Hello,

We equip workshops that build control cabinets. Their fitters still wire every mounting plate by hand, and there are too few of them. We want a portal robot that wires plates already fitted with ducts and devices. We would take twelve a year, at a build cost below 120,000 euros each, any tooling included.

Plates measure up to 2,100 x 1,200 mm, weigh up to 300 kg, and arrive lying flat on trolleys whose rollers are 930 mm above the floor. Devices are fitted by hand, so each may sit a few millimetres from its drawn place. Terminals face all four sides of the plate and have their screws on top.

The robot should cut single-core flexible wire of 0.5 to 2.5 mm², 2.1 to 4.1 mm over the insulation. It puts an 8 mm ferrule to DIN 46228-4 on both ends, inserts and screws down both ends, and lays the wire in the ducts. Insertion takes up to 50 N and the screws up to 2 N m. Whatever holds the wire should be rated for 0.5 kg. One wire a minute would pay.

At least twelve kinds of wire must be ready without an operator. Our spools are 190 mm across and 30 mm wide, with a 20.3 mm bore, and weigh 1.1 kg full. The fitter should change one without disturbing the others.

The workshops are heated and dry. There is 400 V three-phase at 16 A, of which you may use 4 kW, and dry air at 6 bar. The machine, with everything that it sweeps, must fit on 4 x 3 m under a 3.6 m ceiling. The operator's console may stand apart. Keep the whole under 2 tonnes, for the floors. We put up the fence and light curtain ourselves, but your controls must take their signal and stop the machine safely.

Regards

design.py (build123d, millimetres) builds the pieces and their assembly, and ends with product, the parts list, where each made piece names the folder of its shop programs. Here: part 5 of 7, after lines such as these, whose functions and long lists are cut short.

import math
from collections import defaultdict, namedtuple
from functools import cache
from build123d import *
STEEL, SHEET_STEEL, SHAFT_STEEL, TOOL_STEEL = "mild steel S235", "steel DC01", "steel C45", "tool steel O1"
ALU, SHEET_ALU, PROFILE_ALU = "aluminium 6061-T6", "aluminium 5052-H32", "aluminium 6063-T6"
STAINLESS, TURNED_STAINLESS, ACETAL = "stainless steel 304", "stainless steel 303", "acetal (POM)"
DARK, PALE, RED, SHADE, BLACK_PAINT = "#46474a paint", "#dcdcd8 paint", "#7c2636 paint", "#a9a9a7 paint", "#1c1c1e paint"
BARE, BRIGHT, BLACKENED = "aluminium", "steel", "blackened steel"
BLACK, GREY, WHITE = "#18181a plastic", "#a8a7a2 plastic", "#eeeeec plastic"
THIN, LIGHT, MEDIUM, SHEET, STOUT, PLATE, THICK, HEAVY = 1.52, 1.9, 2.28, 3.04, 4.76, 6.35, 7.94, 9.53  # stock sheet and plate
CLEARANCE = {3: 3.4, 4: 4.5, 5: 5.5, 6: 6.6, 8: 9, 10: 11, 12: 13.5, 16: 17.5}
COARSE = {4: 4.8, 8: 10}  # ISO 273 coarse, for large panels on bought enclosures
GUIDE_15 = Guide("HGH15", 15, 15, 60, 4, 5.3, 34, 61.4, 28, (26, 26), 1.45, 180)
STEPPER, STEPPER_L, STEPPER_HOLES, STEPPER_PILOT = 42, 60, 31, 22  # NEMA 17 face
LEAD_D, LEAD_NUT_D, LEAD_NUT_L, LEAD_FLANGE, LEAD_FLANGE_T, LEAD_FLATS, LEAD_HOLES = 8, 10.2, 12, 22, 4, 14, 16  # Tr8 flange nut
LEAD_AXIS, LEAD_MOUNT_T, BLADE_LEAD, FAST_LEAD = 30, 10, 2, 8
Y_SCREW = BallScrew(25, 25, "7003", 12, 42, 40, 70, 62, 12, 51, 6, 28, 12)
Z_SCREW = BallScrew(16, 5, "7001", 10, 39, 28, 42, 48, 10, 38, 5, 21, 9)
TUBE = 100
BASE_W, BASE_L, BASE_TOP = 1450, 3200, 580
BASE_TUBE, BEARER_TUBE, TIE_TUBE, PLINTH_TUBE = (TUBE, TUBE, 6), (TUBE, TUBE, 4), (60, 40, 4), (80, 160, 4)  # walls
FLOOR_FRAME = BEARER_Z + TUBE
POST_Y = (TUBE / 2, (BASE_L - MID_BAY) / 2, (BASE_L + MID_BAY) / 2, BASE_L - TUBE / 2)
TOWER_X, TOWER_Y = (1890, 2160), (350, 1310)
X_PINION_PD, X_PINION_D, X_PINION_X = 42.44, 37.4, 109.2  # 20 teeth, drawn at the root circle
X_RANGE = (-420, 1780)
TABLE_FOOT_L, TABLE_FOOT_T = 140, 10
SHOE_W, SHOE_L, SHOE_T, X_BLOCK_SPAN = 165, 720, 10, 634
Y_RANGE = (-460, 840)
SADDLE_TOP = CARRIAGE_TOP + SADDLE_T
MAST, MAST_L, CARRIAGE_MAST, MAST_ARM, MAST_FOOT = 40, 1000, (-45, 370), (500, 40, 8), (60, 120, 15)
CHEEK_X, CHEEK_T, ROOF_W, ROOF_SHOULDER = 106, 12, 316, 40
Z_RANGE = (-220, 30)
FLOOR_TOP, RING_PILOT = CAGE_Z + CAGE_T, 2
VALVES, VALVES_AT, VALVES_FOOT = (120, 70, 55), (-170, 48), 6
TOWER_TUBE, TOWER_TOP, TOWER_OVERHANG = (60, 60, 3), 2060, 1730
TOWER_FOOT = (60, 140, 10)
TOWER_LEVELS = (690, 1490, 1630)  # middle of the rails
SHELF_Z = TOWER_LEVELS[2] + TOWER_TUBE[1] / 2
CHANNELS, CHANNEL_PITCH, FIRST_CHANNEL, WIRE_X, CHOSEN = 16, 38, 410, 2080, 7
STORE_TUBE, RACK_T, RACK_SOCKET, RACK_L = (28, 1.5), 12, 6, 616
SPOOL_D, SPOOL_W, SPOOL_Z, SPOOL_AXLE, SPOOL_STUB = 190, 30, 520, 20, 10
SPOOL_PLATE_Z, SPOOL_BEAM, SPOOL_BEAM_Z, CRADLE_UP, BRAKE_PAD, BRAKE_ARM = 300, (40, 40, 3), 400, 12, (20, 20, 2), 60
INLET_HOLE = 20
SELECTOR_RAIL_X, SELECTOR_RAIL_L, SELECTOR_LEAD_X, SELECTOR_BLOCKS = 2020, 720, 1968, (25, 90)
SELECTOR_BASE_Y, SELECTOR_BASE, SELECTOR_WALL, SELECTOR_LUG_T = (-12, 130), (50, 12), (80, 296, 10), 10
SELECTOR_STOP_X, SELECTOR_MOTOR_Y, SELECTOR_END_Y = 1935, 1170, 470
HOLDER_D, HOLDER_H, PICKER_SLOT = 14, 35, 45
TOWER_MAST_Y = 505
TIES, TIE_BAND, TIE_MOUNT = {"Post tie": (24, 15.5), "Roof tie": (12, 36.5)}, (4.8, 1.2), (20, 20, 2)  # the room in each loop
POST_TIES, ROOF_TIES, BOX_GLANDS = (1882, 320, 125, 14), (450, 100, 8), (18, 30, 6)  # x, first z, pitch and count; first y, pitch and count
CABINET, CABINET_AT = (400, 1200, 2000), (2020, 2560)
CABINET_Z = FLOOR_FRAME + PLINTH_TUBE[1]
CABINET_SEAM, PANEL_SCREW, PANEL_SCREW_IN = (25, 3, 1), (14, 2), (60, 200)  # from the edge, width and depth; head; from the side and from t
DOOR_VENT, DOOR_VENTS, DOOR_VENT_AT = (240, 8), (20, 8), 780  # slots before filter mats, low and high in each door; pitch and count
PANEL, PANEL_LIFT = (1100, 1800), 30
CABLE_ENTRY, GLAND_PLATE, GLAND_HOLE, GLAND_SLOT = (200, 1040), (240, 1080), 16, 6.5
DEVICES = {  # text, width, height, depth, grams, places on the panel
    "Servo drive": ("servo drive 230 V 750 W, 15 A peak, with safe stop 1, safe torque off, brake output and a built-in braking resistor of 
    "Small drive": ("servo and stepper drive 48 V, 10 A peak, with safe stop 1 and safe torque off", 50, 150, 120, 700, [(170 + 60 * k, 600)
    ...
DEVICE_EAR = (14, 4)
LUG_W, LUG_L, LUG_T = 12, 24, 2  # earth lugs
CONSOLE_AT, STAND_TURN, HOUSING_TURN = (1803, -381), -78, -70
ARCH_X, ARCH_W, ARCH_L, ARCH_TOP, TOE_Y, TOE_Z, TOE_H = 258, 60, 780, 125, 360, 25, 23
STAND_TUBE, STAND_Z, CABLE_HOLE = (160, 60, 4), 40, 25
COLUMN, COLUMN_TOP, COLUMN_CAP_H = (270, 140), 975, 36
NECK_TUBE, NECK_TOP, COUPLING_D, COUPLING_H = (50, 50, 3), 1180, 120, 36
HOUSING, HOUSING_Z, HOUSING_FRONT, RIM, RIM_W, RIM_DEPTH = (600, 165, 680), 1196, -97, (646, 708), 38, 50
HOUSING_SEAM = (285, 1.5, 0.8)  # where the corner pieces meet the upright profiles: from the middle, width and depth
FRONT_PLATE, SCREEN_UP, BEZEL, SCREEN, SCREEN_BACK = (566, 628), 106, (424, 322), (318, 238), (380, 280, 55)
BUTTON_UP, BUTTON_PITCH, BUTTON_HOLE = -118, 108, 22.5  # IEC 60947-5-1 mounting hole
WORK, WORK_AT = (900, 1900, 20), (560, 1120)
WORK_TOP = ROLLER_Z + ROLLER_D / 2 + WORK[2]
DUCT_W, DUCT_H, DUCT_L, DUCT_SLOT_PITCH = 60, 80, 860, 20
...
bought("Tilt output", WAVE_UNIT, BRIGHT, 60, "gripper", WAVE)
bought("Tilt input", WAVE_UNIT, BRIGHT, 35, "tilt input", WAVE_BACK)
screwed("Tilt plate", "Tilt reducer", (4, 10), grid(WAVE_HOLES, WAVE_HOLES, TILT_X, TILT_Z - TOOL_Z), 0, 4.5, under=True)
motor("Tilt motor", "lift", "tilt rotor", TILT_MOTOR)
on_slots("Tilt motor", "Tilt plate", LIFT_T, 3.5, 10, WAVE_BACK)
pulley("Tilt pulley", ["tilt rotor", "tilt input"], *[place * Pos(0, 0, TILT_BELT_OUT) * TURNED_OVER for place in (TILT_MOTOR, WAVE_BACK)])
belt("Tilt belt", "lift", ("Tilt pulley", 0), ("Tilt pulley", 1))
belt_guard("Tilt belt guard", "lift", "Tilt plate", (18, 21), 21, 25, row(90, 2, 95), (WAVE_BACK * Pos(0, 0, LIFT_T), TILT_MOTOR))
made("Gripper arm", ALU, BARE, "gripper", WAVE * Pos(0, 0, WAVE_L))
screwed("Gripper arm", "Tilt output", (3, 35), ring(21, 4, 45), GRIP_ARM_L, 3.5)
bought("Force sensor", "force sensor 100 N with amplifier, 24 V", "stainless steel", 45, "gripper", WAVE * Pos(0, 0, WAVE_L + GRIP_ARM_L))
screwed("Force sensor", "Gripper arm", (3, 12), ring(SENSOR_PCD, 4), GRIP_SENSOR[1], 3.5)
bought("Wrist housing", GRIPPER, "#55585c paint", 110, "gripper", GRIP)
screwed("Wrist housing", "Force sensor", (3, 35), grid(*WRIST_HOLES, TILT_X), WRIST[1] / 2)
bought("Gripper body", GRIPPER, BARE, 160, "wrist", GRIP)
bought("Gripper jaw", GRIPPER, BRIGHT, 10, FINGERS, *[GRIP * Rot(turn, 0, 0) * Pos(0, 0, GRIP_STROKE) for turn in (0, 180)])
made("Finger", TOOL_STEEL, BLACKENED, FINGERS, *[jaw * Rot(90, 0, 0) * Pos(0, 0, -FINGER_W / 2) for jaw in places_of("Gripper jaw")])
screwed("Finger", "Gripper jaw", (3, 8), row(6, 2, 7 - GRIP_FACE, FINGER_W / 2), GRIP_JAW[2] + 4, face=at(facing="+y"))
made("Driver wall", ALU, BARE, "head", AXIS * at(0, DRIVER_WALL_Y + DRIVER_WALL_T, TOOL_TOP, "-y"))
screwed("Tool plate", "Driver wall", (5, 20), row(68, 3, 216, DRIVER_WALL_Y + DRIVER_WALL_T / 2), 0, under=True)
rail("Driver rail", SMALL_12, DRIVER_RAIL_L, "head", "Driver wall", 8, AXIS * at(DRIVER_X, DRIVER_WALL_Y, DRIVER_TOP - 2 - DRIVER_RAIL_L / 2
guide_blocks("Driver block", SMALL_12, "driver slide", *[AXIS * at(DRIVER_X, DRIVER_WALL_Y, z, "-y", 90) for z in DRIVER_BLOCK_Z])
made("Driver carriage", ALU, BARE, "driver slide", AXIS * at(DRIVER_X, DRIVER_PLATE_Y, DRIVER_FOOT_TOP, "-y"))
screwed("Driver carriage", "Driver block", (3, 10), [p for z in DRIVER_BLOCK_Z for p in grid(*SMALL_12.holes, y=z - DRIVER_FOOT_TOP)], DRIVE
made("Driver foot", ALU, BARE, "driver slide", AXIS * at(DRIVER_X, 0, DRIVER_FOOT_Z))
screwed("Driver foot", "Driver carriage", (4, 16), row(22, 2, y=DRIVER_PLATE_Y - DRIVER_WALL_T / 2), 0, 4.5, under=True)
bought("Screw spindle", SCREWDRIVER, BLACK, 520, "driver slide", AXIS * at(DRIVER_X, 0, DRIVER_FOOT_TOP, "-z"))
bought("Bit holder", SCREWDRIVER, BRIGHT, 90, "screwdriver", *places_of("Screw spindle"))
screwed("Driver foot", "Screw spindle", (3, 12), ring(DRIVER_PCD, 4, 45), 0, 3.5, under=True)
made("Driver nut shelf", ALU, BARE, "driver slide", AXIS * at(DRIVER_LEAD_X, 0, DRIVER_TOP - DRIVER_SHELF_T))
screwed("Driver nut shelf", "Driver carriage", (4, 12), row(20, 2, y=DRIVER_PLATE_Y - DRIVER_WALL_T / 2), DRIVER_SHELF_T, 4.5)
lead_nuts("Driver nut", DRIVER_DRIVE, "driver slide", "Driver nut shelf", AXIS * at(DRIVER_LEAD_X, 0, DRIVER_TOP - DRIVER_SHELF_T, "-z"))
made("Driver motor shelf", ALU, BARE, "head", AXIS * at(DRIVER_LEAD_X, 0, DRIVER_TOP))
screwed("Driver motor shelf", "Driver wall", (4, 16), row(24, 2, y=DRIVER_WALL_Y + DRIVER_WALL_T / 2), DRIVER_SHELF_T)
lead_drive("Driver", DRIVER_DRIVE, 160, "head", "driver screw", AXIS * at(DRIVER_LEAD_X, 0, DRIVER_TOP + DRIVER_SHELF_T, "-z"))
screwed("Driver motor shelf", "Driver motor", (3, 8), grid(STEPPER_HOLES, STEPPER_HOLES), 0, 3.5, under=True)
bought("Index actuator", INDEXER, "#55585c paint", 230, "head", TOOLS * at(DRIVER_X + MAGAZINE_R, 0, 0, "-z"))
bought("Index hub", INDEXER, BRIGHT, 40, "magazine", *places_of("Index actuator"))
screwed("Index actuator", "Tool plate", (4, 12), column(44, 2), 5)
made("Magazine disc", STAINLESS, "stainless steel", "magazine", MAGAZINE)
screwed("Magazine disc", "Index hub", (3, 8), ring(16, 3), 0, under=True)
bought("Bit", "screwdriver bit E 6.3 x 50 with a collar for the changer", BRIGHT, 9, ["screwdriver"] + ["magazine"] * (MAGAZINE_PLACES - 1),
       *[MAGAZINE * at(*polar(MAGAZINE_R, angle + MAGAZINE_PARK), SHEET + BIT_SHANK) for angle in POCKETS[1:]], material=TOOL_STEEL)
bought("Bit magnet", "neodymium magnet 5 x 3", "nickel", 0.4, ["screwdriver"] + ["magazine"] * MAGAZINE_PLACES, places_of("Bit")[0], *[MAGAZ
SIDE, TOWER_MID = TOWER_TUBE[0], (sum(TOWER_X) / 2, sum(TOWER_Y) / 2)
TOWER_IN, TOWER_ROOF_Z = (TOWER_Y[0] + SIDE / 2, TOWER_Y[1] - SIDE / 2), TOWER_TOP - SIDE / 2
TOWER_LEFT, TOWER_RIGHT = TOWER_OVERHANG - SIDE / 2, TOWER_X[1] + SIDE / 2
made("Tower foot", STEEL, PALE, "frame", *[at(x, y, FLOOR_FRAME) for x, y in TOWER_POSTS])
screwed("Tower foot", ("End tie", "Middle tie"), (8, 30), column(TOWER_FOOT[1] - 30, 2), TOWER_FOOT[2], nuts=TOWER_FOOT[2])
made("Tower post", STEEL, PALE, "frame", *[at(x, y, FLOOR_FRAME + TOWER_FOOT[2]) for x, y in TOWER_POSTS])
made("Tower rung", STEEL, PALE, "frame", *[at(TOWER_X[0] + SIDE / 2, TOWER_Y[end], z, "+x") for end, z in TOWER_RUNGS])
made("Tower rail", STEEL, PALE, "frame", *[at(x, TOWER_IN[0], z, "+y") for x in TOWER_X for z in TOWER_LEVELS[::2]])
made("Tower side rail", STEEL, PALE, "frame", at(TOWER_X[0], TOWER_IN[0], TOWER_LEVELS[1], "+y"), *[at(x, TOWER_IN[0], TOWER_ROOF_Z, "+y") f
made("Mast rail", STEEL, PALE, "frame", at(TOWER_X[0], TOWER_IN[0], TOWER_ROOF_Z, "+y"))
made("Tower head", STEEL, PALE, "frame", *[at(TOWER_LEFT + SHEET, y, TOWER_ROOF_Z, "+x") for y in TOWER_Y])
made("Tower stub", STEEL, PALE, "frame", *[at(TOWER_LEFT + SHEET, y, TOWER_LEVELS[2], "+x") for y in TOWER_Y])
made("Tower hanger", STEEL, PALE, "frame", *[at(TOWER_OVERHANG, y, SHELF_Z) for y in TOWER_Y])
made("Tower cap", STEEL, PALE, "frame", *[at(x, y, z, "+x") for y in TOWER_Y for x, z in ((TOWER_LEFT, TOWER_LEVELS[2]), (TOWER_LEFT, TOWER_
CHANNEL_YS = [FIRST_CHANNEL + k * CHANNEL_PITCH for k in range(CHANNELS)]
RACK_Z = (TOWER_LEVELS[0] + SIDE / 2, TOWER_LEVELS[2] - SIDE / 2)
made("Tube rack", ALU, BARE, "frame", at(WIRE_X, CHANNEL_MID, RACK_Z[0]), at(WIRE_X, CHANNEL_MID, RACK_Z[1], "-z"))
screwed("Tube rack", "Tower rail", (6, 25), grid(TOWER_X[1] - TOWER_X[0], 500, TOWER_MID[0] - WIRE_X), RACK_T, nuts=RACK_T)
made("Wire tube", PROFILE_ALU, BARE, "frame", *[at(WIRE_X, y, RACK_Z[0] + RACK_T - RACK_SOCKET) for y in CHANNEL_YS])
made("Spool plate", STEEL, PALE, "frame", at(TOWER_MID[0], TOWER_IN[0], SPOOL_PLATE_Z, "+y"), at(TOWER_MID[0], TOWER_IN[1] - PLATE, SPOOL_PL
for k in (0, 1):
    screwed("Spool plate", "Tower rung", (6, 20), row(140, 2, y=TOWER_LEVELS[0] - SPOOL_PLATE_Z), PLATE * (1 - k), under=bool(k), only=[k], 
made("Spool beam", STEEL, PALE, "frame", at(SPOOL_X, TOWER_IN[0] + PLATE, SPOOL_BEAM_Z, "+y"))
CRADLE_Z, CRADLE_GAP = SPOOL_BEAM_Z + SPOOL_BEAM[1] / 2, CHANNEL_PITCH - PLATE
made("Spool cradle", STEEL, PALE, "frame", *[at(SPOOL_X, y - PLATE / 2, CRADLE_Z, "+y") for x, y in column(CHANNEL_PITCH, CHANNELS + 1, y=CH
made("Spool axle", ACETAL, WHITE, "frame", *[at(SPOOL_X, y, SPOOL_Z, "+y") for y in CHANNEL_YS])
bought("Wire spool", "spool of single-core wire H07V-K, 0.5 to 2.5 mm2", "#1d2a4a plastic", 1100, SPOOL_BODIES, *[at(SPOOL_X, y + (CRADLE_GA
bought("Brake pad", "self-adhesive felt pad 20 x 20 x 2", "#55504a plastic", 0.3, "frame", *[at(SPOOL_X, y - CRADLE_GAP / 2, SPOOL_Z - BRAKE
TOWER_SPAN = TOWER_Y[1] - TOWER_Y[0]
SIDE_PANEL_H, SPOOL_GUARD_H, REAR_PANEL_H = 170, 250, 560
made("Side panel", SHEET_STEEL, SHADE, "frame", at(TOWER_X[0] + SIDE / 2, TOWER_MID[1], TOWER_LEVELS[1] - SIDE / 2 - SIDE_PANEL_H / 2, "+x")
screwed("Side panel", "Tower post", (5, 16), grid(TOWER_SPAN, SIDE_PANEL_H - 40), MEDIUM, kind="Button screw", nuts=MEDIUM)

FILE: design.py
made("Spool guard", SHEET_STEEL, "#6c6b69 paint", "frame", at(TOWER_X[0] - SIDE / 2, TOWER_MID[1], RACK_Z[0] - SPOOL_GUARD_H / 2, "-x"))
screwed("Spool guard", "Tower post", (5, 16), grid(TOWER_SPAN, SPOOL_GUARD_H - 40), MEDIUM, kind="Button screw", nuts=MEDIUM)
made("Rear panel", SHEET_STEEL, SHADE, "frame", at(TOWER_MID[0], TOWER_Y[1] + SIDE / 2, RACK_Z[0] + 10 + REAR_PANEL_H / 2, "+y"))
screwed("Rear panel", "Tower post", (5, 16), grid(TOWER_X[1] - TOWER_X[0], REAR_PANEL_H - 40), MEDIUM, kind="Button screw", nuts=MEDIUM)
# Nothing is wound back: the cutter parts the wire one hose's length before the last wire of its kind is done, and the head uses up what is in the hose.
WIRE_UNITS = {  # text, height, grams; on the selector from below upward
    "Wire picker": ("belt wire feeder with air-opened jaws, 24 V 40 W", 72, 900), "Wire cutter": ("air-worked wire cutter with return spring, to 2.5 mm2", 26, 240),
    "Measuring wheel": ("wire length measuring wheel with encoder, 24 V", 42, 260),
    "Straightener": ("five-roller wire straightener", 70, 700), "Print head": ("inkjet wire marking head, 24 V", 60, 450),
}
boxes("Junction box", "junction box 390 x 170 x 70 with fieldbus terminals", (390, 166, 70), PALE, 2600, "frame", "Side panel", (4, 16), at(TOWER_X[0] + SIDE / 2, 1070, TOWER_LEVELS[1] - SIDE / 2 - SIDE_PANEL_H / 2, "-x"), inset=14, nuts=True)
boxes("Terminal box", "terminal box 200 x 240 x 80 with cable glands", (200, 240, 80), PALE, 2300, "frame", "Spool plate", (4, 16), at(TOWER_MID[0], TOWER_IN[0], 490, "-y"))
SWITCH_BOX, MAIN_SWITCH = at(TOWER_MID[0], TOWER_Y[1] + SIDE / 2, 915, "-y"), "main switch 400 V 25 A in its housing, lockable"
boxes("Switch box", MAIN_SWITCH, (196, 180, 80), PALE, 1400, "frame", "Rear panel", (4, 16), SWITCH_BOX, nuts=True)
bought("Switch handle", MAIN_SWITCH, "#b5141e plastic", 40, "frame", SWITCH_BOX * Pos(42, 52, 80))
AIR_UNIT, AIR_SET = at(2070, TOWER_IN[1] - PLATE, 330, "-y"), "air service unit G1/4: shut-off and dump valve 24 V, filter, regulator and gauge"
bought("Air service unit", AIR_SET, "#c9c9c4 paint", 850, "frame", AIR_UNIT)
bought("Air valve knob", AIR_SET, "#d01818 plastic", 20, "frame", AIR_UNIT)
screwed("Air service unit", "Spool plate", (5, 12), row(76, 2, y=38), 6)
bought("Supply plug", "industrial inlet 400 V 16 A, five poles, with angled plug", WHITE, 380, "frame", at(TOWER_X[0] - SIDE / 2 - MEDIUM, 480, 515, "-x"))
screwed("Supply plug", "Spool guard", (4, 16), grid(56, 56), 6, nuts=6)
grommets("Inlet grommet", INLET_HOLE, MEDIUM, "frame", places_of("Supply plug")[0] * at(z=-MEDIUM, facing="-z"))

SHELF_TOP = SHELF_Z + PLATE
made("Tower shelf", STEEL, PALE, "frame", at(*TOWER_MID, SHELF_Z))
screwed("Tower shelf", "Tower rail", (6, 20), grid(TOWER_X[1] - TOWER_X[0], 800), PLATE, nuts=PLATE)
bought("Wire holder", "wire holder with ceramic eye and spring brake, 2 N", WHITE, 9, "frame", *[at(WIRE_X, y, SHELF_TOP) for y in CHANNEL_YS])
rail("Selector rail", GUIDE_15, SELECTOR_RAIL_L, "frame", "Tower shelf", 16, at(SELECTOR_RAIL_X, TOWER_IN[0] + 8 + SELECTOR_RAIL_L / 2, SHELF_TOP, turn=90))
SELECTOR_Y, SELECTOR_RANGE = CHANNEL_YS[CHOSEN], (CHANNEL_YS[0] - CHANNEL_YS[CHOSEN], CHANNEL_YS[-1] - CHANNEL_YS[CHOSEN])
guide_blocks("Selector block", GUIDE_15, "selector", *[at(SELECTOR_RAIL_X, SELECTOR_Y + y, SHELF_TOP, turn=90) for y in SELECTOR_BLOCKS])
SELECTOR = at(SELECTOR_RAIL_X, SELECTOR_Y, SHELF_TOP + GUIDE_15.total)
made("Selector base", ALU, BARE, "selector", SELECTOR)
screwed("Selector base", "Selector block", (4, 12), [p for y in SELECTOR_BLOCKS for p in grid(*GUIDE_15.holes, y=y)], SELECTOR_BASE[1], 4.5)
SELECTOR_FACE = SELECTOR * at(SELECTOR_BASE[0] / 2, 0, SELECTOR_WALL[1] / 2, "+x")
made("Selector wall", ALU, BARE, "selector", SELECTOR_FACE)
screwed("Selector wall", "Selector base", (5, 16), row(27, 2, 11.5, (SELECTOR_BASE[1] - SELECTOR_WALL[1]) / 2), SELECTOR_WALL[2])
level = 16 - SELECTOR_WALL[1] / 2
for name, (text, height, grams) in WIRE_UNITS.items():
    depth = 2 * (WIRE_X - SELECTOR_FACE.position.X - SELECTOR_WALL[2])
    boxes(name, text, (70, height, depth), "#4d5560 paint", grams, "selector", "Selector wall", (4, 16), SELECTOR_FACE * Pos(0, level + height / 2, SELECTOR_WALL[2]), inset=8)
    level += height + 2
SELECTOR_LEAD_Z, LUG_Y = SHELF_TOP + LEAD_AXIS, SELECTOR_Y + SELECTOR_BASE_Y[1]
SELECTOR_LUG = at(SELECTOR_LEAD_X, LUG_Y + SELECTOR_LUG_T, SELECTOR_LEAD_Z, "-y")
made("Selector lug", ALU, BARE, "selector", SELECTOR_LUG)
screwed("Selector lug", "Selector base", (4, 16), row(30, 2, SELECTOR_RAIL_X - SELECTOR_LEAD_X, GUIDE_15.total + SELECTOR_BASE[1] / 2 - LEAD_AXIS), 0, under=True)
SELECTOR_DRIVE = "closed-loop stepper 48 V 2 A 0.7 N m with absolute multi-turn encoder, long lead screw Tr8 x 8 and nut"
lead_nuts("Selector nut", SELECTOR_DRIVE, "selector", "Selector lug", SELECTOR_LUG * TURNED_OVER)
SELECTOR_MOTOR = at(SELECTOR_LEAD_X, SELECTOR_MOTOR_Y, SELECTOR_LEAD_Z, "-y")
lead_drive("Selector", SELECTOR_DRIVE, SELECTOR_MOTOR_Y - SELECTOR_END_Y, "frame", "selector screw", SELECTOR_MOTOR)
made("Lead motor mount", ALU, BARE, "frame", SELECTOR_MOTOR)
screwed("Lead motor mount", "Selector motor", (3, 10), grid(STEPPER_HOLES, STEPPER_HOLES), LEAD_MOUNT_T, 3.5, only=[2])
screwed("Tower shelf", "Lead motor mount", (4, 16), row(14, 2, SELECTOR_LEAD_X - TOWER_MID[0], SELECTOR_MOTOR_Y - LEAD_MOUNT_T / 2 - TOWER_MID[1]), 0, under=True)
made("Screw steady", ACETAL, WHITE, "frame", at(SELECTOR_LEAD_X, SELECTOR_END_Y + 8, SHELF_TOP))
screwed("Screw steady", "Tower shelf", (4, 45), row(24, 2), LEAD_AXIS + 10)
stop_blocks("frame", "Tower shelf", at(SELECTOR_STOP_X, LUG_Y + SELECTOR_RANGE[0] - STOP_REACH, SHELF_TOP, turn=90), at(SELECTOR_STOP_X, LUG_Y + SELECTOR_LUG_T + SELECTOR_RANGE[1] + STOP_REACH, SHELF_TOP, turn=-90))
PRINTER_AT, PRINTER = (1780, 900), (140, 280, 305)
bought("Printer", "inkjet wire printer, control and ink unit 24 V 60 W", WHITE, 7500, "frame", at(*PRINTER_AT, SHELF_TOP))
screwed("Tower shelf", "Printer", (5, 16), grid(100, 220, PRINTER_AT[0] - TOWER_MID[0], PRINTER_AT[1] - TOWER_MID[1]), 0, under=True)
VALVE_WALL, VALVE_WALL_L, VALVE_WALL_AT = ((50, 0), (0, 0), (0, 300)), 320, (1780, 740)
made("Valve wall", SHEET_STEEL, SHADE, "frame", at(*VALVE_WALL_AT, SHELF_TOP + SHEET / 2, "-y"))
screwed("Valve wall", "Tower shelf", (4, 8), column(240, 2, -30, VALVE_WALL_L / 2), SHEET / 2, face=at(facing="+y"))
valve_terminals("frame", *[at(VALVE_WALL_AT[0] - SHEET / 2, VALVE_WALL_AT[1] - y, SHELF_TOP + z, "-x") for y, z in ((85, 90), (235, 90), (85, 220))])
screwed("Valve terminal", "Valve wall", (4, 16), VALVE_SCREWS, VALVES_FOOT, only=[1, 2, 3], nuts=VALVES_FOOT)
made("Mast foot", ALU, BARE, "frame", at(TOWER_X[0], TOWER_MAST_Y, TOWER_TOP))
mast("frame", at(TOWER_X[0], TOWER_MAST_Y, TOWER_TOP + MAST_FOOT[2]))
screwed("Mast foot", "Mast", (8, 30), [(0, 0)], 0, 9, under=True)
screwed("Mast foot", "Mast rail", (6, 30), grid(30, 90), MAST_FOOT[2], nuts=MAST_FOOT[2])
screwed("Mast arm", "Mast", (8, 30), [(0, 0)], MAST_ARM[2])
CABLE_TIE = "cable tie 4.8 on a self-adhesive mount"
bought("Post tie", CABLE_TIE, BLACK, 1.3, "frame", *[at(POST_TIES[0], TOWER_Y[0] - SIDE / 2, POST_TIES[1] + k * POST_TIES[2], "-y") for k in range(POST_TIES[3])])
bought("Roof tie", CABLE_TIE, BLACK, 1.4, "frame", *[at(TOWER_OVERHANG, ROOF_TIES[0] + k * ROOF_TIES[1], TOWER_TOP) for k in range(ROOF_TIES[2])])


def make_cable_tie(name):
    (width, height), (band, thickness), seat = TIES[name], TIE_BAND, TIE_MOUNT[2]
    with BuildPart() as tie:
        add(flat(name, *TIE_MOUNT, 2))
        with BuildSketch(Plane.XZ):
            span(-width / 2 - thickness, width / 2 + thickness, seat - thickness, height + thickness, 4 + thickness)
            span(-width / 2, width / 2, seat, height, 4, mode=Mode.SUBTRACT)
        extrude(amount=band / 2, both=True)
    return tie.part


def make_tower_foot():
    return flat("Tower foot", *TOWER_FOOT)


def make_tower_post():
    return hollow_section("Tower post", TOWER_TUBE, TOWER_TOP - SIDE - FLOOR_FRAME - TOWER_FOOT[2])


def make_tower_rung():
    return hollow_section("Tower rung", TOWER_TUBE, TOWER_X[1] - TOWER_X[0] - SIDE)


def make_tower_rail():
    return hollow_section("Tower rail", TOWER_TUBE, TOWER_SPAN - SIDE)


def make_tower_side_rail():
    return hollow_section("Tower side rail", TOWER_TUBE, TOWER_SPAN - SIDE)


def make_mast_rail():
    return hollow_section("Mast rail", TOWER_TUBE, TOWER_SPAN - SIDE)


def make_tower_head():
    return hollow_section("Tower head", TOWER_TUBE, TOWER_RIGHT - TOWER_LEFT - 2 * SHEET)


def make_tower_stub():
    return hollow_section("Tower stub", TOWER_TUBE, TOWER_X[0] - TOWER_OVERHANG - SHEET)


def make_tower_hanger():
    return hollow_section("Tower hanger", TOWER_TUBE, TOWER_TOP - SIDE - SHELF_Z)


def make_tower_cap():
    return tube_cap("Tower cap", TOWER_TUBE)


def make_tube_rack():
    left = TOWER_X[0] - SIDE / 2 - WIRE_X
    sockets = [at(x, y, RACK_T) for x, y in column(CHANNEL_PITCH, CHANNELS)]
    with BuildPart() as rack:
        with BuildSketch():
            span(left, TOWER_RIGHT - WIRE_X, -RACK_L / 2, RACK_L / 2, 4)
            for s in SIDES:
                span(left + SIDE + 10, -30, s * 20, s * (RACK_L / 2 - 40), 15, mode=Mode.SUBTRACT)
        extrude(amount=RACK_T)
        bore(STORE_TUBE[0] + 0.3, RACK_SOCKET, *sockets)
        bore(12, RACK_T, *sockets)
        screw_holes("Tube rack", rack.part)
    return rack.part


def make_wire_tube():
    return round_tube(*STORE_TUBE, RACK_Z[1] - RACK_Z[0] - 2 * (RACK_T - RACK_SOCKET) - 0.5)


def make_spool_plate():
    half = (TOWER_X[1] - TOWER_X[0] - SIDE) / 2 - 2
    with BuildPart() as plate:
        with BuildSketch():
            span(-half, half, 0, RACK_Z[0] - 6 - SPOOL_PLATE_Z, 6)
        extrude(amount=PLATE)
        screw_holes("Spool plate", plate.part)
    return plate.part


def make_spool_beam():
    return hollow_section("Spool beam", SPOOL_BEAM, TOWER_SPAN - SIDE - 2 * PLATE)


def make_spool_cradle():
    seat, notch = SPOOL_Z - CRADLE_Z, SPOOL_STUB + 0.3
    with BuildPart() as cradle:
        with BuildSketch():
            span(3 - SPOOL_BEAM[0] / 2, SPOOL_BEAM[0] / 2 - 3, 0, seat + CRADLE_UP, 2)
            with Locations((0, seat + 0.15 + CRADLE_UP)):
                SlotCenterToCenter(2 * CRADLE_UP, notch, rotation=90, mode=Mode.SUBTRACT)
        extrude(amount=PLATE)
    return cradle.part


def make_spool_axle():
    with BuildPart() as axle:
        barrel(SPOOL_AXLE, 0.25 - CRADLE_GAP / 2, CRADLE_GAP / 2 - 0.25)
        barrel(SPOOL_STUB, 0.25 - CHANNEL_PITCH / 2, CHANNEL_PITCH / 2 - 0.25)
    return axle.part


def make_brake_pad():
    return flat("Brake pad", *BRAKE_PAD, 2)


def make_wire_spool():
    hole, rim, wire, half = SPOOL_AXLE / 2 + 0.15, SPOOL_D / 2, SPOOL_D / 2 - 8, SPOOL_W / 2
    with BuildPart() as spool:
        add(turned([(hole, -half), (rim, -half), (rim, 2 - half), (wire, 2 - half), (wire, half - 2), (rim, half - 2), (rim, half), (hole, half)]))
    return spool.part


def make_side_panel():
    return flat("Side panel", TOWER_SPAN + SIDE - 16, SIDE_PANEL_H, MEDIUM, 4)


def make_spool_guard():
    with BuildPart() as guard:
        add(flat("Spool guard", TOWER_SPAN + SIDE - 16, SPOOL_GUARD_H, MEDIUM, 4))
        bore(INLET_HOLE, MEDIUM, places_of("Spool guard")[0].inverse() * places_of("Supply plug")[0])  # for the mains lead
    return guard.part


def make_rear_panel():
    return flat("Rear panel", TOWER_X[1] - TOWER_X[0] + SIDE - 16, REAR_PANEL_H, MEDIUM, 4)


def make_switch_handle():
    with BuildPart() as handle:
        block(-24, 24, -28, 28, 0, 10)
        block(-6, 6, -26, 26, 10, 28)
    return handle.part


def make_air_service_unit():
    with BuildPart() as unit:
        block(-48, 48, -20, 48, 0, 6)
        block(-48, 48, -26, 26, 6, 55)
        barrel(34, 0, 95, at(-22, -26, 30, "-y"))  # filter bowl
        barrel(30, 0, 30, at(-12, 26, 30, "+y"))  # regulator's knob
        barrel(42, 55, 72, at(-22, 0))  # gauge
        screw_holes("Air service unit", unit.part)
    return unit.part


def make_air_valve_knob():
    with BuildPart() as knob:
        barrel(40, 0, 55, at(25, -26, 32, "-y"))
    return knob.part


def make_supply_plug():
    with BuildPart() as plug:
        block(-35, 35, -35, 35, 0, 6)
        barrel(54, 6, 70)
        barrel(34, 0, 60, at(0, 0, 50, "-y"))
        bore(INLET_HOLE + 6, 6, at(facing="-z"))
        screw_holes("Supply plug", plug.part)
    return plug.part


def make_tower_shelf():
    half = (TOWER_SPAN - SIDE) / 2 - 2
    with BuildPart() as plate:
        with BuildSketch():
            span(TOWER_LEFT - TOWER_MID[0], TOWER_RIGHT - TOWER_MID[0], -half, half, 6)
        extrude(amount=PLATE)
        bore(10.1, PLATE, *[at(WIRE_X - TOWER_MID[0], y - TOWER_MID[1], PLATE) for y in CHANNEL_YS])
        screw_holes("Tower shelf", plate.part)
    return plate.part


def make_wire_holder():
    with BuildPart() as holder:  # it keeps the end of a waiting wire standing in the picker's path
        add(turned([(2.5, -PLATE), (5, -PLATE), (5, 0), (HOLDER_D / 2, 0), (HOLDER_D / 2, HOLDER_H), (4, HOLDER_H), (2.5, HOLDER_H - 2)]))
    return holder.part


def make_selector_base():
    width, thickness = SELECTOR_BASE
    with BuildPart() as base:
        with BuildSketch():
            span(-width / 2, width / 2, *SELECTOR_BASE_Y, 1)
        extrude(amount=thickness)
        screw_holes("Selector base", base.part)
    return base.part


def make_selector_wall():
    return flat("Selector wall", *SELECTOR_WALL, 3)


def make_selector_lug():
    left, right = SELECTOR_STOP_X - SELECTOR_LEAD_X - 10, SELECTOR_RAIL_X + SELECTOR_BASE[0] / 2 - SELECTOR_LEAD_X
    with BuildPart() as lug:
        with BuildSketch():
            outline([(left, -24), (0, -24), (30, -10), (right, -10), (right, 14), (left, 14)], 7)
            Circle(LEAD_NUT_D / 2 + 0.15, mode=Mode.SUBTRACT)
        extrude(amount=SELECTOR_LUG_T)
        screw_holes("Selector lug", lug.part)
    return lug.part


def make_screw_steady():
    with BuildPart() as steady:
        add(flat("Screw steady", 36, 16, LEAD_AXIS + 10, 2))
        bore(LEAD_D + 0.2, 16, at(0, 8, LEAD_AXIS, "+y"))
    return steady.part


def make_printer():
    width, length, height = PRINTER
    with BuildPart() as printer:
        with BuildSketch():
            RectangleRounded(width, length, 8)
        extrude(amount=height)
        block(-width / 2, 2 - width / 2, -90, 20, height - 120, height - 40, mode=Mode.SUBTRACT)  # display
        screw_holes("Printer", printer.part)
    return printer.part


def make_valve_wall():
    return folded("Valve wall", VALVE_WALL, SHEET, VALVE_WALL_L)


def make_mast_foot():
    return flat("Mast foot", *MAST_FOOT, 4)


# ================================================================ Control cabinet; its doors face away from the table
CABINET_PLACE, DOOR_T, SKIN = at(*CABINET_AT, CABINET_Z), 20, 2
ENCLOSURE = "baying enclosure 1200 x 2000 x 400 with two vented doors and their earth straps"
SHELL_X = (-CABINET[0] / 2, CABINET[0] / 2 - DOOR_T)
bought("Cabinet", ENCLOSURE, PALE, 112000, "frame", CABINET_PLACE, material=SHEET_STEEL)
screwed("Cabinet", "Plinth", (8, 20), grid(CABINET[0] - PLINTH_TUBE[0] - 20, CABINET[1] - 200), 2 * SKIN, nuts=2 * SKIN)
bought("Cabinet door", ENCLOSURE, PALE, 21000, "frame", *[CABINET_PLACE * at(SHELL_X[1], s * CABINET[1] / 4, CABINET[2] / 2, "+x", 90 + 90 * s) for s in SIDES], material=SHEET_STEEL)
EYES = grid(SHELL_X[1] - SHELL_X[0] - 50, CABINET[1] - 50, sum(SHELL_X) / 2)
bought("Lifting eye", "eye bolt DIN 580 M12", "zinc steel", 180, "frame", *[CABINET_PLACE * at(x, y, CABINET[2], turn=-28) for x, y in EYES], threads=[thread(12, 0, -20)])
GLAND_Z, GLAND_SCREWS = CABINET_Z + 2 * SKIN, [p for s in SIDES for p in column(250, 5, s * (GLAND_PLATE[0] / 2 - 9))]
made("Gland plate", "galvanised steel DX51D", "zinc steel", "frame", at(*CABINET_AT, GLAND_Z))
screwed("Gland plate", "Cabinet", (4, 8), GLAND_SCREWS, SHEET)
PANEL_PLACE, PANEL_BOLTS = CABINET_PLACE * at(SHELL_X[0] + PANEL_LIFT, 0, CABINET[2] / 2, "+x"), grid(PANEL[0] - 80, PANEL[1] - 80)
made("Drive panel", "galvanised steel DX51D", "zinc steel", "frame", PANEL_PLACE)
screwed("Drive panel", "Cabinet", (8, 16), PANEL_BOLTS, SHEET)
for name, (text, width, height, depth, grams, spots) in DEVICES.items():
    bought(name, text, "#5c6168 paint", grams, "frame", *[PANEL_PLACE * Pos(x, y, SHEET) for x, y in spots])
    screwed(name, "Drive panel", (5, 16), column(height + DEVICE_EAR[0], 2), DEVICE_EAR[1], nuts=DEVICE_EAR[1])

EARTHS = {  # each weldment, each slide with a mains motor and each panel that carries mains has an earth lug of its own, on a spot that is masked from the coat
    "Corner post": ("frame", at(BASE_W, POST_Y[3], 260, "+x", 180)), "Table foot": ("frame", COPIES["Table foot"][3].place * at(TUBE / 2 + 3, 0, TABLE_FOOT_T, turn=-90)),
    "Tower foot": ("frame", COPIES["Tower foot"][3].place * at(20, 46, TOWER_FOOT[2])), "Portal shoe": ("portal", COPIES["Portal shoe"][1].place * at(60, -95, SHOE_T, turn=90)),
    "Spool guard": ("frame", at(TOWER_X[0] - SIDE / 2, 600, 515, "+x", 90)), "Rear panel": ("frame", at(2095, TOWER_Y[1] + SIDE / 2, 760, "-y")),
    "Saddle": ("carriage", AXIS * at(60, 215, SADDLE_TOP, turn=-90)), "Cage cheek": ("Z slide", AXIS * at(-CHEEK_X - CHEEK_T, -80, FLOOR_TOP + 25, "-x")),
}
for k, (host, (body, place)) in enumerate(EARTHS.items()):
    thin = host in ("Spool guard", "Rear panel")
    bought("Earth lug", "cable lug M6 for 6 mm2, with toothed washer", "tin", 4, body, place, material="copper")
    screwed("Earth lug", host, (6, 16 if thin else 10), [(0, 0)], LUG_T, only=[k], nuts=LUG_T * thin)


def make_cabinet():
    half, height, (edge, seam, deep) = CABINET[1] / 2, CABINET[2], CABINET_SEAM
    with BuildPart() as shell:
        block(*SHELL_X, -half, half, 0, height)
        fillet(shell.edges().filter_by(Axis.Z), 4)
        for face, width, columns in ((at(SHELL_X[0], 0, 0, "-x"), CABINET[1], 3), *[(at(sum(SHELL_X) / 2, s * half, 0, way), SHELL_X[1] - SHELL_X[0], 2) for s, way in zip(SIDES, ("-y", "+y"))]):
            with BuildSketch(Plane(face)):  # the seam round the back panel and each side panel
                span(edge - width / 2, width / 2 - edge, edge, height - edge)
                span(edge + seam - width / 2, width / 2 - edge - seam, edge + seam, height - edge - seam, mode=Mode.SUBTRACT)
            extrude(amount=-deep, mode=Mode.SUBTRACT)
            heads = [(x, z) for x, y in row((width - 2 * PANEL_SCREW_IN[0]) / (columns - 1), columns) for z in (PANEL_SCREW_IN[1], height / 2, height - PANEL_SCREW_IN[1])]
            barrel(PANEL_SCREW[0], 0, PANEL_SCREW[1], *[face * Pos(x, z, 0) for x, z in heads])
        block(SHELL_X[0] + SKIN, SHELL_X[1] - SKIN, SKIN - half, half - SKIN, 2 * SKIN, height - SKIN, mode=Mode.SUBTRACT)
        block(0, SHELL_X[1], 30 - half, half - 30, 30, height - 30, mode=Mode.SUBTRACT)
        barrel(30, height - 30, height - SKIN, *[at(x, y) for x, y in EYES])
        barrel(24, SKIN - PANEL_LIFT, 0, *[CABINET_PLACE.inverse() * PANEL_PLACE * Pos(x, y, 0) for x, y in PANEL_BOLTS])
        with Locations((0, 0, SKIN)):
            Box(*CABLE_ENTRY, 2 * SKIN, mode=Mode.SUBTRACT)
        tapped("Cabinet", 12, 30, *[at(x, y, height) for x, y in EYES], blind=False)
        screw_holes("Cabinet", shell.part)
    return shell.part


def make_cabinet_door():
    half, rise = CABINET[1] / 4 - 2, CABINET[2] / 2 - 4
    with BuildPart() as door:
        block(-half, half, -rise, rise, 0, DOOR_T)
        block(SKIN - half, half - SKIN, SKIN - rise, rise - SKIN, 0, DOOR_T - SKIN, mode=Mode.SUBTRACT)
        block(half - 55, half - 20, -130, 130, DOOR_T, DOOR_T + 12)  # handle
        with BuildSketch():
            with Locations(*[point for s in SIDES for point in column(*DOOR_VENTS, y=s * DOOR_VENT_AT)]):
                SlotOverall(*DOOR_VENT)
        extrude(amount=DOOR_T, mode=Mode.SUBTRACT)
    return door.part


def make_lifting_eye():
    with BuildPart() as eye:
        barrel(30, 0, 8)
        barrel(12, -20, 0)
        with Locations(at(z=28, facing="-y")):
            Torus(21, 6)
    return eye.part


def make_gland_plate():
    home = places_of("Gland plate")[0].inverse()
    with BuildPart() as plate:  # it closes the cabinet's floor
        add(flat("Gland plate", *GLAND_PLATE, SHEET, 6))
        bore(GLAND_HOLE, SHEET, *[home * gland for gland in places_of("Cable gland")])
        with BuildSketch():  # slots take up the scatter of the cabinet's holes
            with Locations(*GLAND_SCREWS):
                SlotOverall(GLAND_SLOT, CLEARANCE[4], rotation=90)
        extrude(amount=SHEET, mode=Mode.SUBTRACT)
    return plate.part


def make_drive_panel():
    with BuildPart() as panel:
        add(flat("Drive panel", *PANEL, SHEET, 6))
        bore(COARSE[8], SHEET, *[at(x, y, SHEET) for x, y in PANEL_BOLTS])
    return panel.part


def make_earth_lug():
    with BuildPart() as lug:
        with BuildSketch():
            Circle(LUG_W / 2)
            span(-3, 3, 0, LUG_L)
        extrude(amount=LUG_T)
        block(-3, 3, LUG_L / 2, LUG_L, 0, 6)  # barrel
        screw_holes("Earth lug", lug.part)
    return lug.part


def make_device(name):
    text, width, height, depth, grams, spots = DEVICES[name]
    ear, thickness = DEVICE_EAR
    with BuildPart() as device:
        block(-width / 2, width / 2, -height / 2 - ear, height / 2 + ear, 0, thickness)
        block(-width / 2, width / 2, -height / 2, height / 2, thickness, depth)
        block(5 - width / 2, width / 2 - 5, 6 - height / 2, 26 - height / 2, depth, depth + 12)  # plug-in terminals
        screw_holes(name, device.part)
    return device.part


# ================================================================ Console on its stand
STAND, STAND_TOP, STAND_L = at(*CONSOLE_AT, turn=STAND_TURN), STAND_Z + STAND_TUBE[1], 2 * ARCH_X + ARCH_W - 2 * SHEET
made("Stand beam", STEEL, PALE, "frame", STAND * at(-STAND_L / 2, 0, STAND_Z + STAND_TUBE[1] / 2, "+x"))
made("Stand cap", STEEL, PALE, "frame", *[STAND * at(x, 0, STAND_Z + STAND_TUBE[1] / 2, "+x") for x in (-STAND_L / 2 - SHEET, STAND_L / 2)])
grommets("Beam grommet", CABLE_HOLE, STAND_TUBE[2], "frame", STAND * at(z=STAND_Z, facing="-z"), STAND * at(z=STAND_TOP))
made("Stand arch", ALU, PALE, "frame", *[STAND * at(s * ARCH_X - ARCH_W / 2, 0, 0, "+x") for s in SIDES])
ARCH_SCREWS = grid(100, 2 * ARCH_X, y=STAND_L / 2)
screwed("Stand beam", "Stand arch", (6, 16), ARCH_SCREWS, STAND_TUBE[1] / 2 - STAND_TUBE[2], face=at(facing="+y"), under=True)
bought("Stand foot", "levelling foot 40 mm, M10", "zinc steel", 45, "frame", *[STAND * at(x, y) for x, y in grid(2 * ARCH_X, 2 * TOE_Y)], threads=[thread(10, 15, TOE_Z + 15)])
made("Column", SHEET_STEEL, "#bdbcb7 paint", "frame", STAND * Pos(0, 0, STAND_TOP))
made("Column plate", STEEL, PALE, "frame", STAND * Pos(0, 0, COLUMN_TOP))
NECK_Z, CAP_SCREWS = COLUMN_TOP + STOUT, row(150, 2)
grommets("Neck grommet", CABLE_HOLE, STOUT, "frame", STAND * Pos(0, 0, NECK_Z))
made("Console neck", STEEL, PALE, "frame", STAND * Pos(0, 0, NECK_Z))
made("Column cap", "PETG", WHITE, "frame", STAND * Pos(0, 0, NECK_Z))
screwed("Column cap", "Column plate", (4, 16), CAP_SCREWS, COLUMN_CAP_H, COLUMN_CAP_H - 11.5)
bought("Console coupling", "enclosure swivel coupling for 50 x 50 tube", "#2b2c2e paint", 620, "frame", STAND * at(z=HOUSING_Z, facing="-z"))
screwed("Console coupling", "Console housing", (6, 16), ring(COUPLING_D - 16, 4, 45), 8)
for way in ("+x", "+y"):
    set_screw("Console coupling", (8, 16), NECK_TUBE[0] / 2, at(z=COUPLING_H - 10, facing=way))
CONSOLE = at(*CONSOLE_AT, HOUSING_Z, turn=HOUSING_TURN)
bought("Console housing", "operating housing 600 x 680 x 165 with handle frame", PALE, 14000, "frame", CONSOLE, material=PROFILE_ALU)
FASCIA = CONSOLE * at(0, HOUSING_FRONT, HOUSING[2] / 2, "-y")
made("Front plate", SHEET_ALU, "#cfcfcd paint", "frame", FASCIA)
FRONT_SCREWS = grid(FRONT_PLATE[0] - 18, FRONT_PLATE[1] - 18)
screwed("Front plate", "Console housing", (4, 10), FRONT_SCREWS, SHEET, kind="Button screw")
TOUCH_PANEL = "touch panel 15 inch, 24 V 30 W"
bought("Screen bezel", TOUCH_PANEL, BLACK, 4200, "frame", FASCIA * Pos(0, SCREEN_UP, SHEET))
bought("Screen", TOUCH_PANEL, "#d5e2f2 plastic", 600, "frame", *places_of("Screen bezel"))
screwed("Front plate", "Screen bezel", (4, 10), grid(BEZEL[0] - 20, BEZEL[1] - 20, y=SCREEN_UP), 0, under=True)
BUTTONS = [FASCIA * Pos(x, y, SHEET) for x, y in row(BUTTON_PITCH, 3, y=BUTTON_UP)]
STOP_BUTTON, BUTTON_THREAD = "emergency stop button 22 mm, latching, two break contacts 24 V", [thread(22, 0, -14, pitch=1)]
bought("Stop button", STOP_BUTTON, "#e8c21a plastic", 50, "frame", BUTTONS[0], threads=BUTTON_THREAD)
bought("Stop mushroom", STOP_BUTTON, "#d01818 plastic", 15, "frame", BUTTONS[0])
bought("Reset button", "push button 22 mm, one make contact 24 V, blue", "#3f6fa8 plastic", 35, "frame", BUTTONS[1], threads=BUTTON_THREAD)
bought("Start button", "push button 22 mm, one make contact 24 V, white", WHITE, 35, "frame", BUTTONS[2], threads=BUTTON_THREAD)
bought("Button nut", "ring nut M22 x 1", BLACK, 4, "frame", *[button * at(z=-SHEET, facing="-z") for button in BUTTONS], threads=[thread(22, 0, 7, False, 1)])


def make_stand_beam():
    with BuildPart() as beam:
        add(hollow_section("Stand beam", STAND_TUBE, STAND_L))
        barrel(CABLE_HOLE, -STAND_TUBE[1], STAND_TUBE[1], at(z=STAND_L / 2, facing="+y"), mode=Mode.SUBTRACT)  # the console's cables
        bore(14, STAND_TUBE[2], *[at(x, -STAND_TUBE[1] / 2, z, "-y") for x, z in ARCH_SCREWS])  # access to the arches' screws
    return beam.part


def make_stand_cap():
    return tube_cap("Stand cap", STAND_TUBE)


def make_stand_arch():
    tip, heel, seat = ARCH_L / 2, TOE_Y - 28, STAND_TUBE[0] / 2 + 0.2
    with BuildPart() as arch:
        with BuildSketch() as side:
            with BuildLine():
                ThreePointArc((-tip, TOE_Z + TOE_H), (0, ARCH_TOP), (tip, TOE_Z + TOE_H))
                Line((-seat, STAND_TOP), (seat, STAND_TOP))
                for s in SIDES:
                    Polyline((s * tip, TOE_Z + TOE_H), (s * tip, TOE_Z), (s * heel, TOE_Z))
                    ThreePointArc((s * heel, TOE_Z), (s * 210, 58), (s * seat, 74))
                    Line((s * seat, 74), (s * seat, STAND_TOP))
            make_face()
            fillet([v for v in side.vertices() if v.Y == STAND_TOP or abs(v.X) == tip], 8)
        extrude(amount=ARCH_W, dir=(0, 0, 1))
        tapped("Stand arch", 10, 18, *[at(s * TOE_Y, TOE_Z, ARCH_W / 2, "-y") for s in SIDES])
        screw_holes("Stand arch", arch.part)
    return arch.part


def make_stand_foot():
    return levelling_foot(40, 10, TOE_Z + 15)


def make_column():
    with BuildPart() as shell:
        with BuildSketch():
            SlotOverall(*COLUMN)
            SlotOverall(COLUMN[0] - 2 * LIGHT, COLUMN[1] - 2 * LIGHT, mode=Mode.SUBTRACT)
        extrude(amount=COLUMN_TOP - STAND_TOP)
    return shell.part


def make_column_plate():
    with BuildPart() as plate:
        with BuildSketch():
            SlotOverall(*COLUMN)
            Circle(CABLE_HOLE / 2, mode=Mode.SUBTRACT)
        extrude(amount=STOUT)
        screw_holes("Column plate", plate.part)
    return plate.part


def make_console_neck():
    return hollow_section("Console neck", NECK_TUBE, NECK_TOP - NECK_Z)


def make_column_cap():
    with BuildPart() as cap:
        for z, shrink in ((0, 1), (0.3, 0.96), (0.7, 0.78), (1, 0.52)):
            with BuildSketch(Plane.XY.offset(z * COLUMN_CAP_H)):
                SlotOverall(COLUMN[0] * shrink, COLUMN[1] * (0.3 + 0.7 * shrink))
        loft()
        with BuildSketch():
            RectangleRounded(NECK_TUBE[0] + 1, NECK_TUBE[1] + 1, 6)
        extrude(amount=COLUMN_CAP_H, mode=Mode.SUBTRACT)
        with BuildSketch():  # room for the neck's weld
            RectangleRounded(NECK_TUBE[0] + 11, NECK_TUBE[1] + 11, 11)
        extrude(amount=8, taper=35, mode=Mode.SUBTRACT)
        screw_holes("Column cap", cap.part)
    return cap.part


def make_console_coupling():
    with BuildPart() as coupling:
        barrel(COUPLING_D, 0, 8)
        barrel(COUPLING_D - 32, 8, COUPLING_H)
        with BuildSketch(Plane.XY.offset(HOUSING_Z - NECK_TOP)):
            RectangleRounded(NECK_TUBE[0] + 0.4, NECK_TUBE[1] + 0.4, 6)
        extrude(amount=COUPLING_H, mode=Mode.SUBTRACT)
        barrel(30, 0, COUPLING_H, mode=Mode.SUBTRACT)
        screw_holes("Console coupling", coupling.part)
    return coupling.part


def housing_outside(front, less):
    """Rim and case of the console as one solid, smaller all round by less."""
    width, depth, height = HOUSING
    with BuildPart() as body:
        with BuildSketch(front.offset(15 - RIM_DEPTH + less)):
            RectangleRounded(RIM[0] - 2 * less, RIM[1] - 2 * less, 50 - less)
        extrude(amount=RIM_DEPTH - 2 * less)
        fillet(body.edges().group_by(Axis.Y)[0] + body.edges().group_by(Axis.Y)[-1], 14 - less)
        with BuildSketch(front):
            RectangleRounded(width - 2 * less, height - 2 * less, 25 - less)
        extrude(amount=less - depth)
    return body.part


def make_console_housing():
    (width, depth, height), (up, seam, deep) = HOUSING, HOUSING_SEAM
    front = Plane(origin=(0, HOUSING_FRONT, height / 2), x_dir=(1, 0, 0), z_dir=(0, -1, 0))
    with BuildPart() as housing:
        add(housing_outside(front, 0))
        for s in SIDES:
            block(-RIM[0], RIM[0], -depth, depth, height / 2 + s * up, height / 2 + s * (up + seam), mode=Mode.SUBTRACT)
        add(housing_outside(front, deep))
        with BuildSketch(front):
            RectangleRounded(RIM[0] - 2 * RIM_W, RIM[1] - 2 * RIM_W, 10)
        extrude(amount=RIM_DEPTH, mode=Mode.SUBTRACT)
        with BuildSketch(front):
            RectangleRounded(FRONT_PLATE[0] - 36, FRONT_PLATE[1] - 36, 6)
        extrude(amount=-8, mode=Mode.SUBTRACT)
        with BuildSketch(front.offset(-8)):
            RectangleRounded(width - 8, height - 16, 20)
        extrude(amount=11 - depth, mode=Mode.SUBTRACT)
        barrel(30, 0, 8, mode=Mode.SUBTRACT)
        screw_holes("Console housing", housing.part)
    return housing.part


def make_front_plate():
    with BuildPart() as plate:
        with BuildSketch():
            RectangleRounded(*FRONT_PLATE, 9)
            with Locations((0, SCREEN_UP)):
                RectangleRounded(SCREEN_BACK[0] + 2, SCREEN_BACK[1] + 2, 2, mode=Mode.SUBTRACT)
            with Locations(*row(BUTTON_PITCH, 3, y=BUTTON_UP)):
                Circle(BUTTON_HOLE / 2, mode=Mode.SUBTRACT)
        extrude(amount=SHEET)
        screw_holes("Front plate", plate.part)
        bore(COARSE[4], SHEET, *[at(x, y, SHEET) for x, y in FRONT_SCREWS])
    return plate.part


def make_screen_bezel():
    with BuildPart() as panel:
        with BuildSketch():
            RectangleRounded(*BEZEL, 4)
        extrude(amount=12)
        block(-SCREEN_BACK[0] / 2, SCREEN_BACK[0] / 2, -SCREEN_BACK[1] / 2, SCREEN_BACK[1] / 2, -SCREEN_BACK[2], 0)
        block(-SCREEN[0] / 2, SCREEN[0] / 2, -SCREEN[1] / 2, SCREEN[1] / 2, 8, 12, mode=Mode.SUBTRACT)
        screw_holes("Screen bezel", panel.part)
    return panel.part


def make_screen():
    with BuildPart() as glass:
        block(-SCREEN[0] / 2, SCREEN[0] / 2, -SCREEN[1] / 2, SCREEN[1] / 2, 8, 11)
    return glass.part


def button(collar, height):
    with BuildPart() as body:
        barrel(collar, 0, height)
        barrel(22, -14, 0)
        block(-7, 7, -7, 7, -45, -14)  # contacts
    return body.part


def make_stop_button():
    return button(64, 4)


def make_stop_mushroom():
    with BuildPart() as mushroom:
        barrel(40, 18, 34)
        fillet(mushroom.edges().sort_by(Axis.Z)[-1], 8)
        barrel(26, 4, 18)
    return mushroom.part


def make_reset_button():
    return button(30, 12)


def make_start_button():
    return button(30, 12)


def make_button_nut():
    return round_tube(29, 3.5, 7)


# ================================================================ The fitted mounting plate that the robot works on
WORKPIECE = "mounting plate 900 x 1900 with ducts, rails and devices"
DUCT_MID = WORK_AT[0] + 10


def workpiece(name, finish, grams, *places):
    bought(name, WORKPIECE, finish, grams, "frame", *places, prop=True)


workpiece("Mounting plate", "zinc steel", 42000, at(*WORK_AT, WORK_TOP))
workpiece("Cross duct", "#b4b2ad plastic", 620, *[at(DUCT_MID, y, WORK_TOP) for y in DUCT_Y])
workpiece("Side duct", "#b4b2ad plastic", 260, *[at(DUCT_MID + s * (DUCT_L - DUCT_W) / 2, y + (DUCT_W + SIDE_DUCT_L) / 2, WORK_TOP, turn=90) for s in SIDES for y in (DUCT_Y[0], *DUCT_Y[2:4])])
workpiece("Terminal row", "#9d9d98 plastic", 1400, *[at(DUCT_MID, y, WORK_TOP) for y in (ROW_Y[0], *ROW_Y[3:])])
workpiece("Contactor row", WHITE, 4200, *[at(DUCT_MID - 60, y, WORK_TOP) for y in ROW_Y[1:3]])


def rivet_spots(name):
    return [at(x, y) for x, y in row(RIVET_SPANS[name], 2)]


def rivets(name):
    """The set tails of the two blind rivets that hold a duct or rail on the plate."""
    barrel(WORK_RIVET, -WORK_T, 0, *rivet_spots(name))
    barrel(1.5 * WORK_RIVET, -2 * WORK_T, -WORK_T, *rivet_spots(name))


def make_mounting_plate():
    width, length, fold = WORK
    holes = [places_of("Mounting plate")[0].inverse() * place * rivet for name in RIVET_SPANS for place in places_of(name) for rivet in rivet_spots(name)]
    with BuildPart() as plate:
        block(-width / 2, width / 2, -length / 2, length / 2, -fold, 0)
        block(WORK_T - width / 2, width / 2 - WORK_T, WORK_T - length / 2, length / 2 - WORK_T, -fold, -WORK_T, mode=Mode.SUBTRACT)
        bore(WORK_RIVET, WORK_T, *holes)
    return plate.part


def duct(name, length):
    with BuildPart() as trough:
        block(-length / 2, length / 2, -DUCT_W / 2, DUCT_W / 2, 0, DUCT_H)
        block(-length / 2, length / 2, 2 - DUCT_W / 2, DUCT_W / 2 - 2, 2, DUCT_H, mode=Mode.SUBTRACT)
        with Locations(*row(DUCT_SLOT_PITCH, length // DUCT_SLOT_PITCH - 1)):
            block(-2, 2, -DUCT_W, DUCT_W, 14, DUCT_H, mode=Mode.SUBTRACT)
        rivets(name)
    return trough.part


def make_cross_duct():
    return duct("Cross duct", DUCT_L)


def make_side_duct():
    return duct("Side duct", SIDE_DUCT_L)


def device_row(name, count, width, depth, height):
    with BuildPart() as devices:
        block(-ROW_L / 2, ROW_L / 2, -17.5, 17.5, 0, 7.5)  # top-hat rail 35 x 7.5, IEC 60715
        with Locations(*row(ROW_L / count, count)):
            block(-width / 2, width / 2, -depth / 2, depth / 2, 7.5, 0.8 * height)
            block(-width / 2, width / 2, -depth / 4, depth / 4, 0.8 * height, height)
        rivets(name)
    return devices.part


def make_terminal_row():
    return device_row("Terminal row", 24, 28, 56, 55)


def make_contactor_row():
    return device_row("Contactor row", 10, 54, 84, 95)


# ================================================================ Joints, gearing and drives
X, Y, Z = (1, 0, 0), (0, 1, 0), (0, 0, 1)
JOINTS, STOPS, COUPLES, DRIVES, LOOPS = [], [], [], [], []


def minus(way):
    return tuple(-v for v in way)


def xyz(vector):
    return [round(v, 3) + 0.0 for v in vector]


def copy_named(name):
    piece, _, number = name.rpartition("-")
    return COPIES[piece][int(number) - 1]


def joint(kind, name, on, origin, axis, limits=None, moves=None, **more):
    """A joint through the origin of a copy."""
    JOINTS.append({"name": name, "type": kind, "on": on, "moves": moves or name, "at": xyz(copy_named(origin).place.position), "axis": list(axis),
                   **({"range": [round(v, 2) for v in limits]} if limits else {}), **more})


def slide(name, on, origin, axis, limits, first, last, **more):
    """first, last: the two copies that meet at each end."""
    joint("slide", name, on, origin, axis, limits, **more)
    STOPS.extend({"joint": name, "at": round(end, 2), "between": list(pair)} for end, pair in zip(limits, (first, last)))


def geared(name, on, origin, axis, drive, ratio, other):
    """A pinion, screw or wave generator that turns with a driven joint."""
    joint("hinge", name, on, origin, axis)
    COUPLES.append({"follows": name, "drive": drive, "ratio": round(ratio, 4), "between": [origin, other], "unit": True})


def belted(name, on, origin, axis, drive, other, strap):
    joint("hinge", name, on, origin, axis)
    COUPLES.append({"follows": name, "drive": drive, "between": [origin, other], "belt": strap})


def drive(name, fixed, moving, rated, peak, speed, **more):
    DRIVES.append({"joint": name, "by": [fixed, moving], "rated": rated, "peak": peak, "speed": speed, **more})


slide("X", "frame", "X block-1", Y, X_RANGE, ("Portal tie-1", "X buffer-1"), ("Portal tie-2", "X buffer-2"), moves="portal")
for k, (pinion, s) in enumerate(zip(X_PINIONS, SIDES), 1):
    geared(pinion, "portal", f"X pinion-{k}", Z, "X", -s * 360 / (math.pi * X_PINION_PD), f"X rack-{k}")
drive("X", "X gearmotor-1", "X gearmotor shaft-1", 2000, 6000, 650)  # one entry for both motors, which run in step: 2 x 2.39 N m x 10 x 0.9 on a radius of 21.2

slide("Y", "portal", "Y block-1", X, Y_RANGE, ("Saddle-1", "Bumper-1"), ("Saddle-1", "Bumper-2"), moves="carriage")
geared("Y screw", "portal", "Y ball screw-1", X, "Y", -360 / Y_SCREW.lead, "Y ball nut-1")
belted("Y rotor", "portal", "Y motor pulley-1", X, "Y screw", "Y screw pulley-1", "Y belt-1")
drive("Y", "Y motor case-1", "Y motor shaft-1", 520, 1560, 500)

slide("Z", "carriage", "Z rail-1", Z, Z_RANGE, ("Buffer-5", "Saddle-1"), ("Buffer-3", "Carriage plate-1"), moves="Z slide")
geared("Z screw", "carriage", "Z ball screw-1", Z, "Z", -360 / Z_SCREW.lead, "Z ball nut-1")
belted("Z rotor", "carriage", "Z motor pulley-1", Z, "Z screw", "Z screw pulley-1", "Z belt-1")
drive("Z", "Z motor case-1", "Z motor shaft-1", 1400, 4200, 250, brake=True)
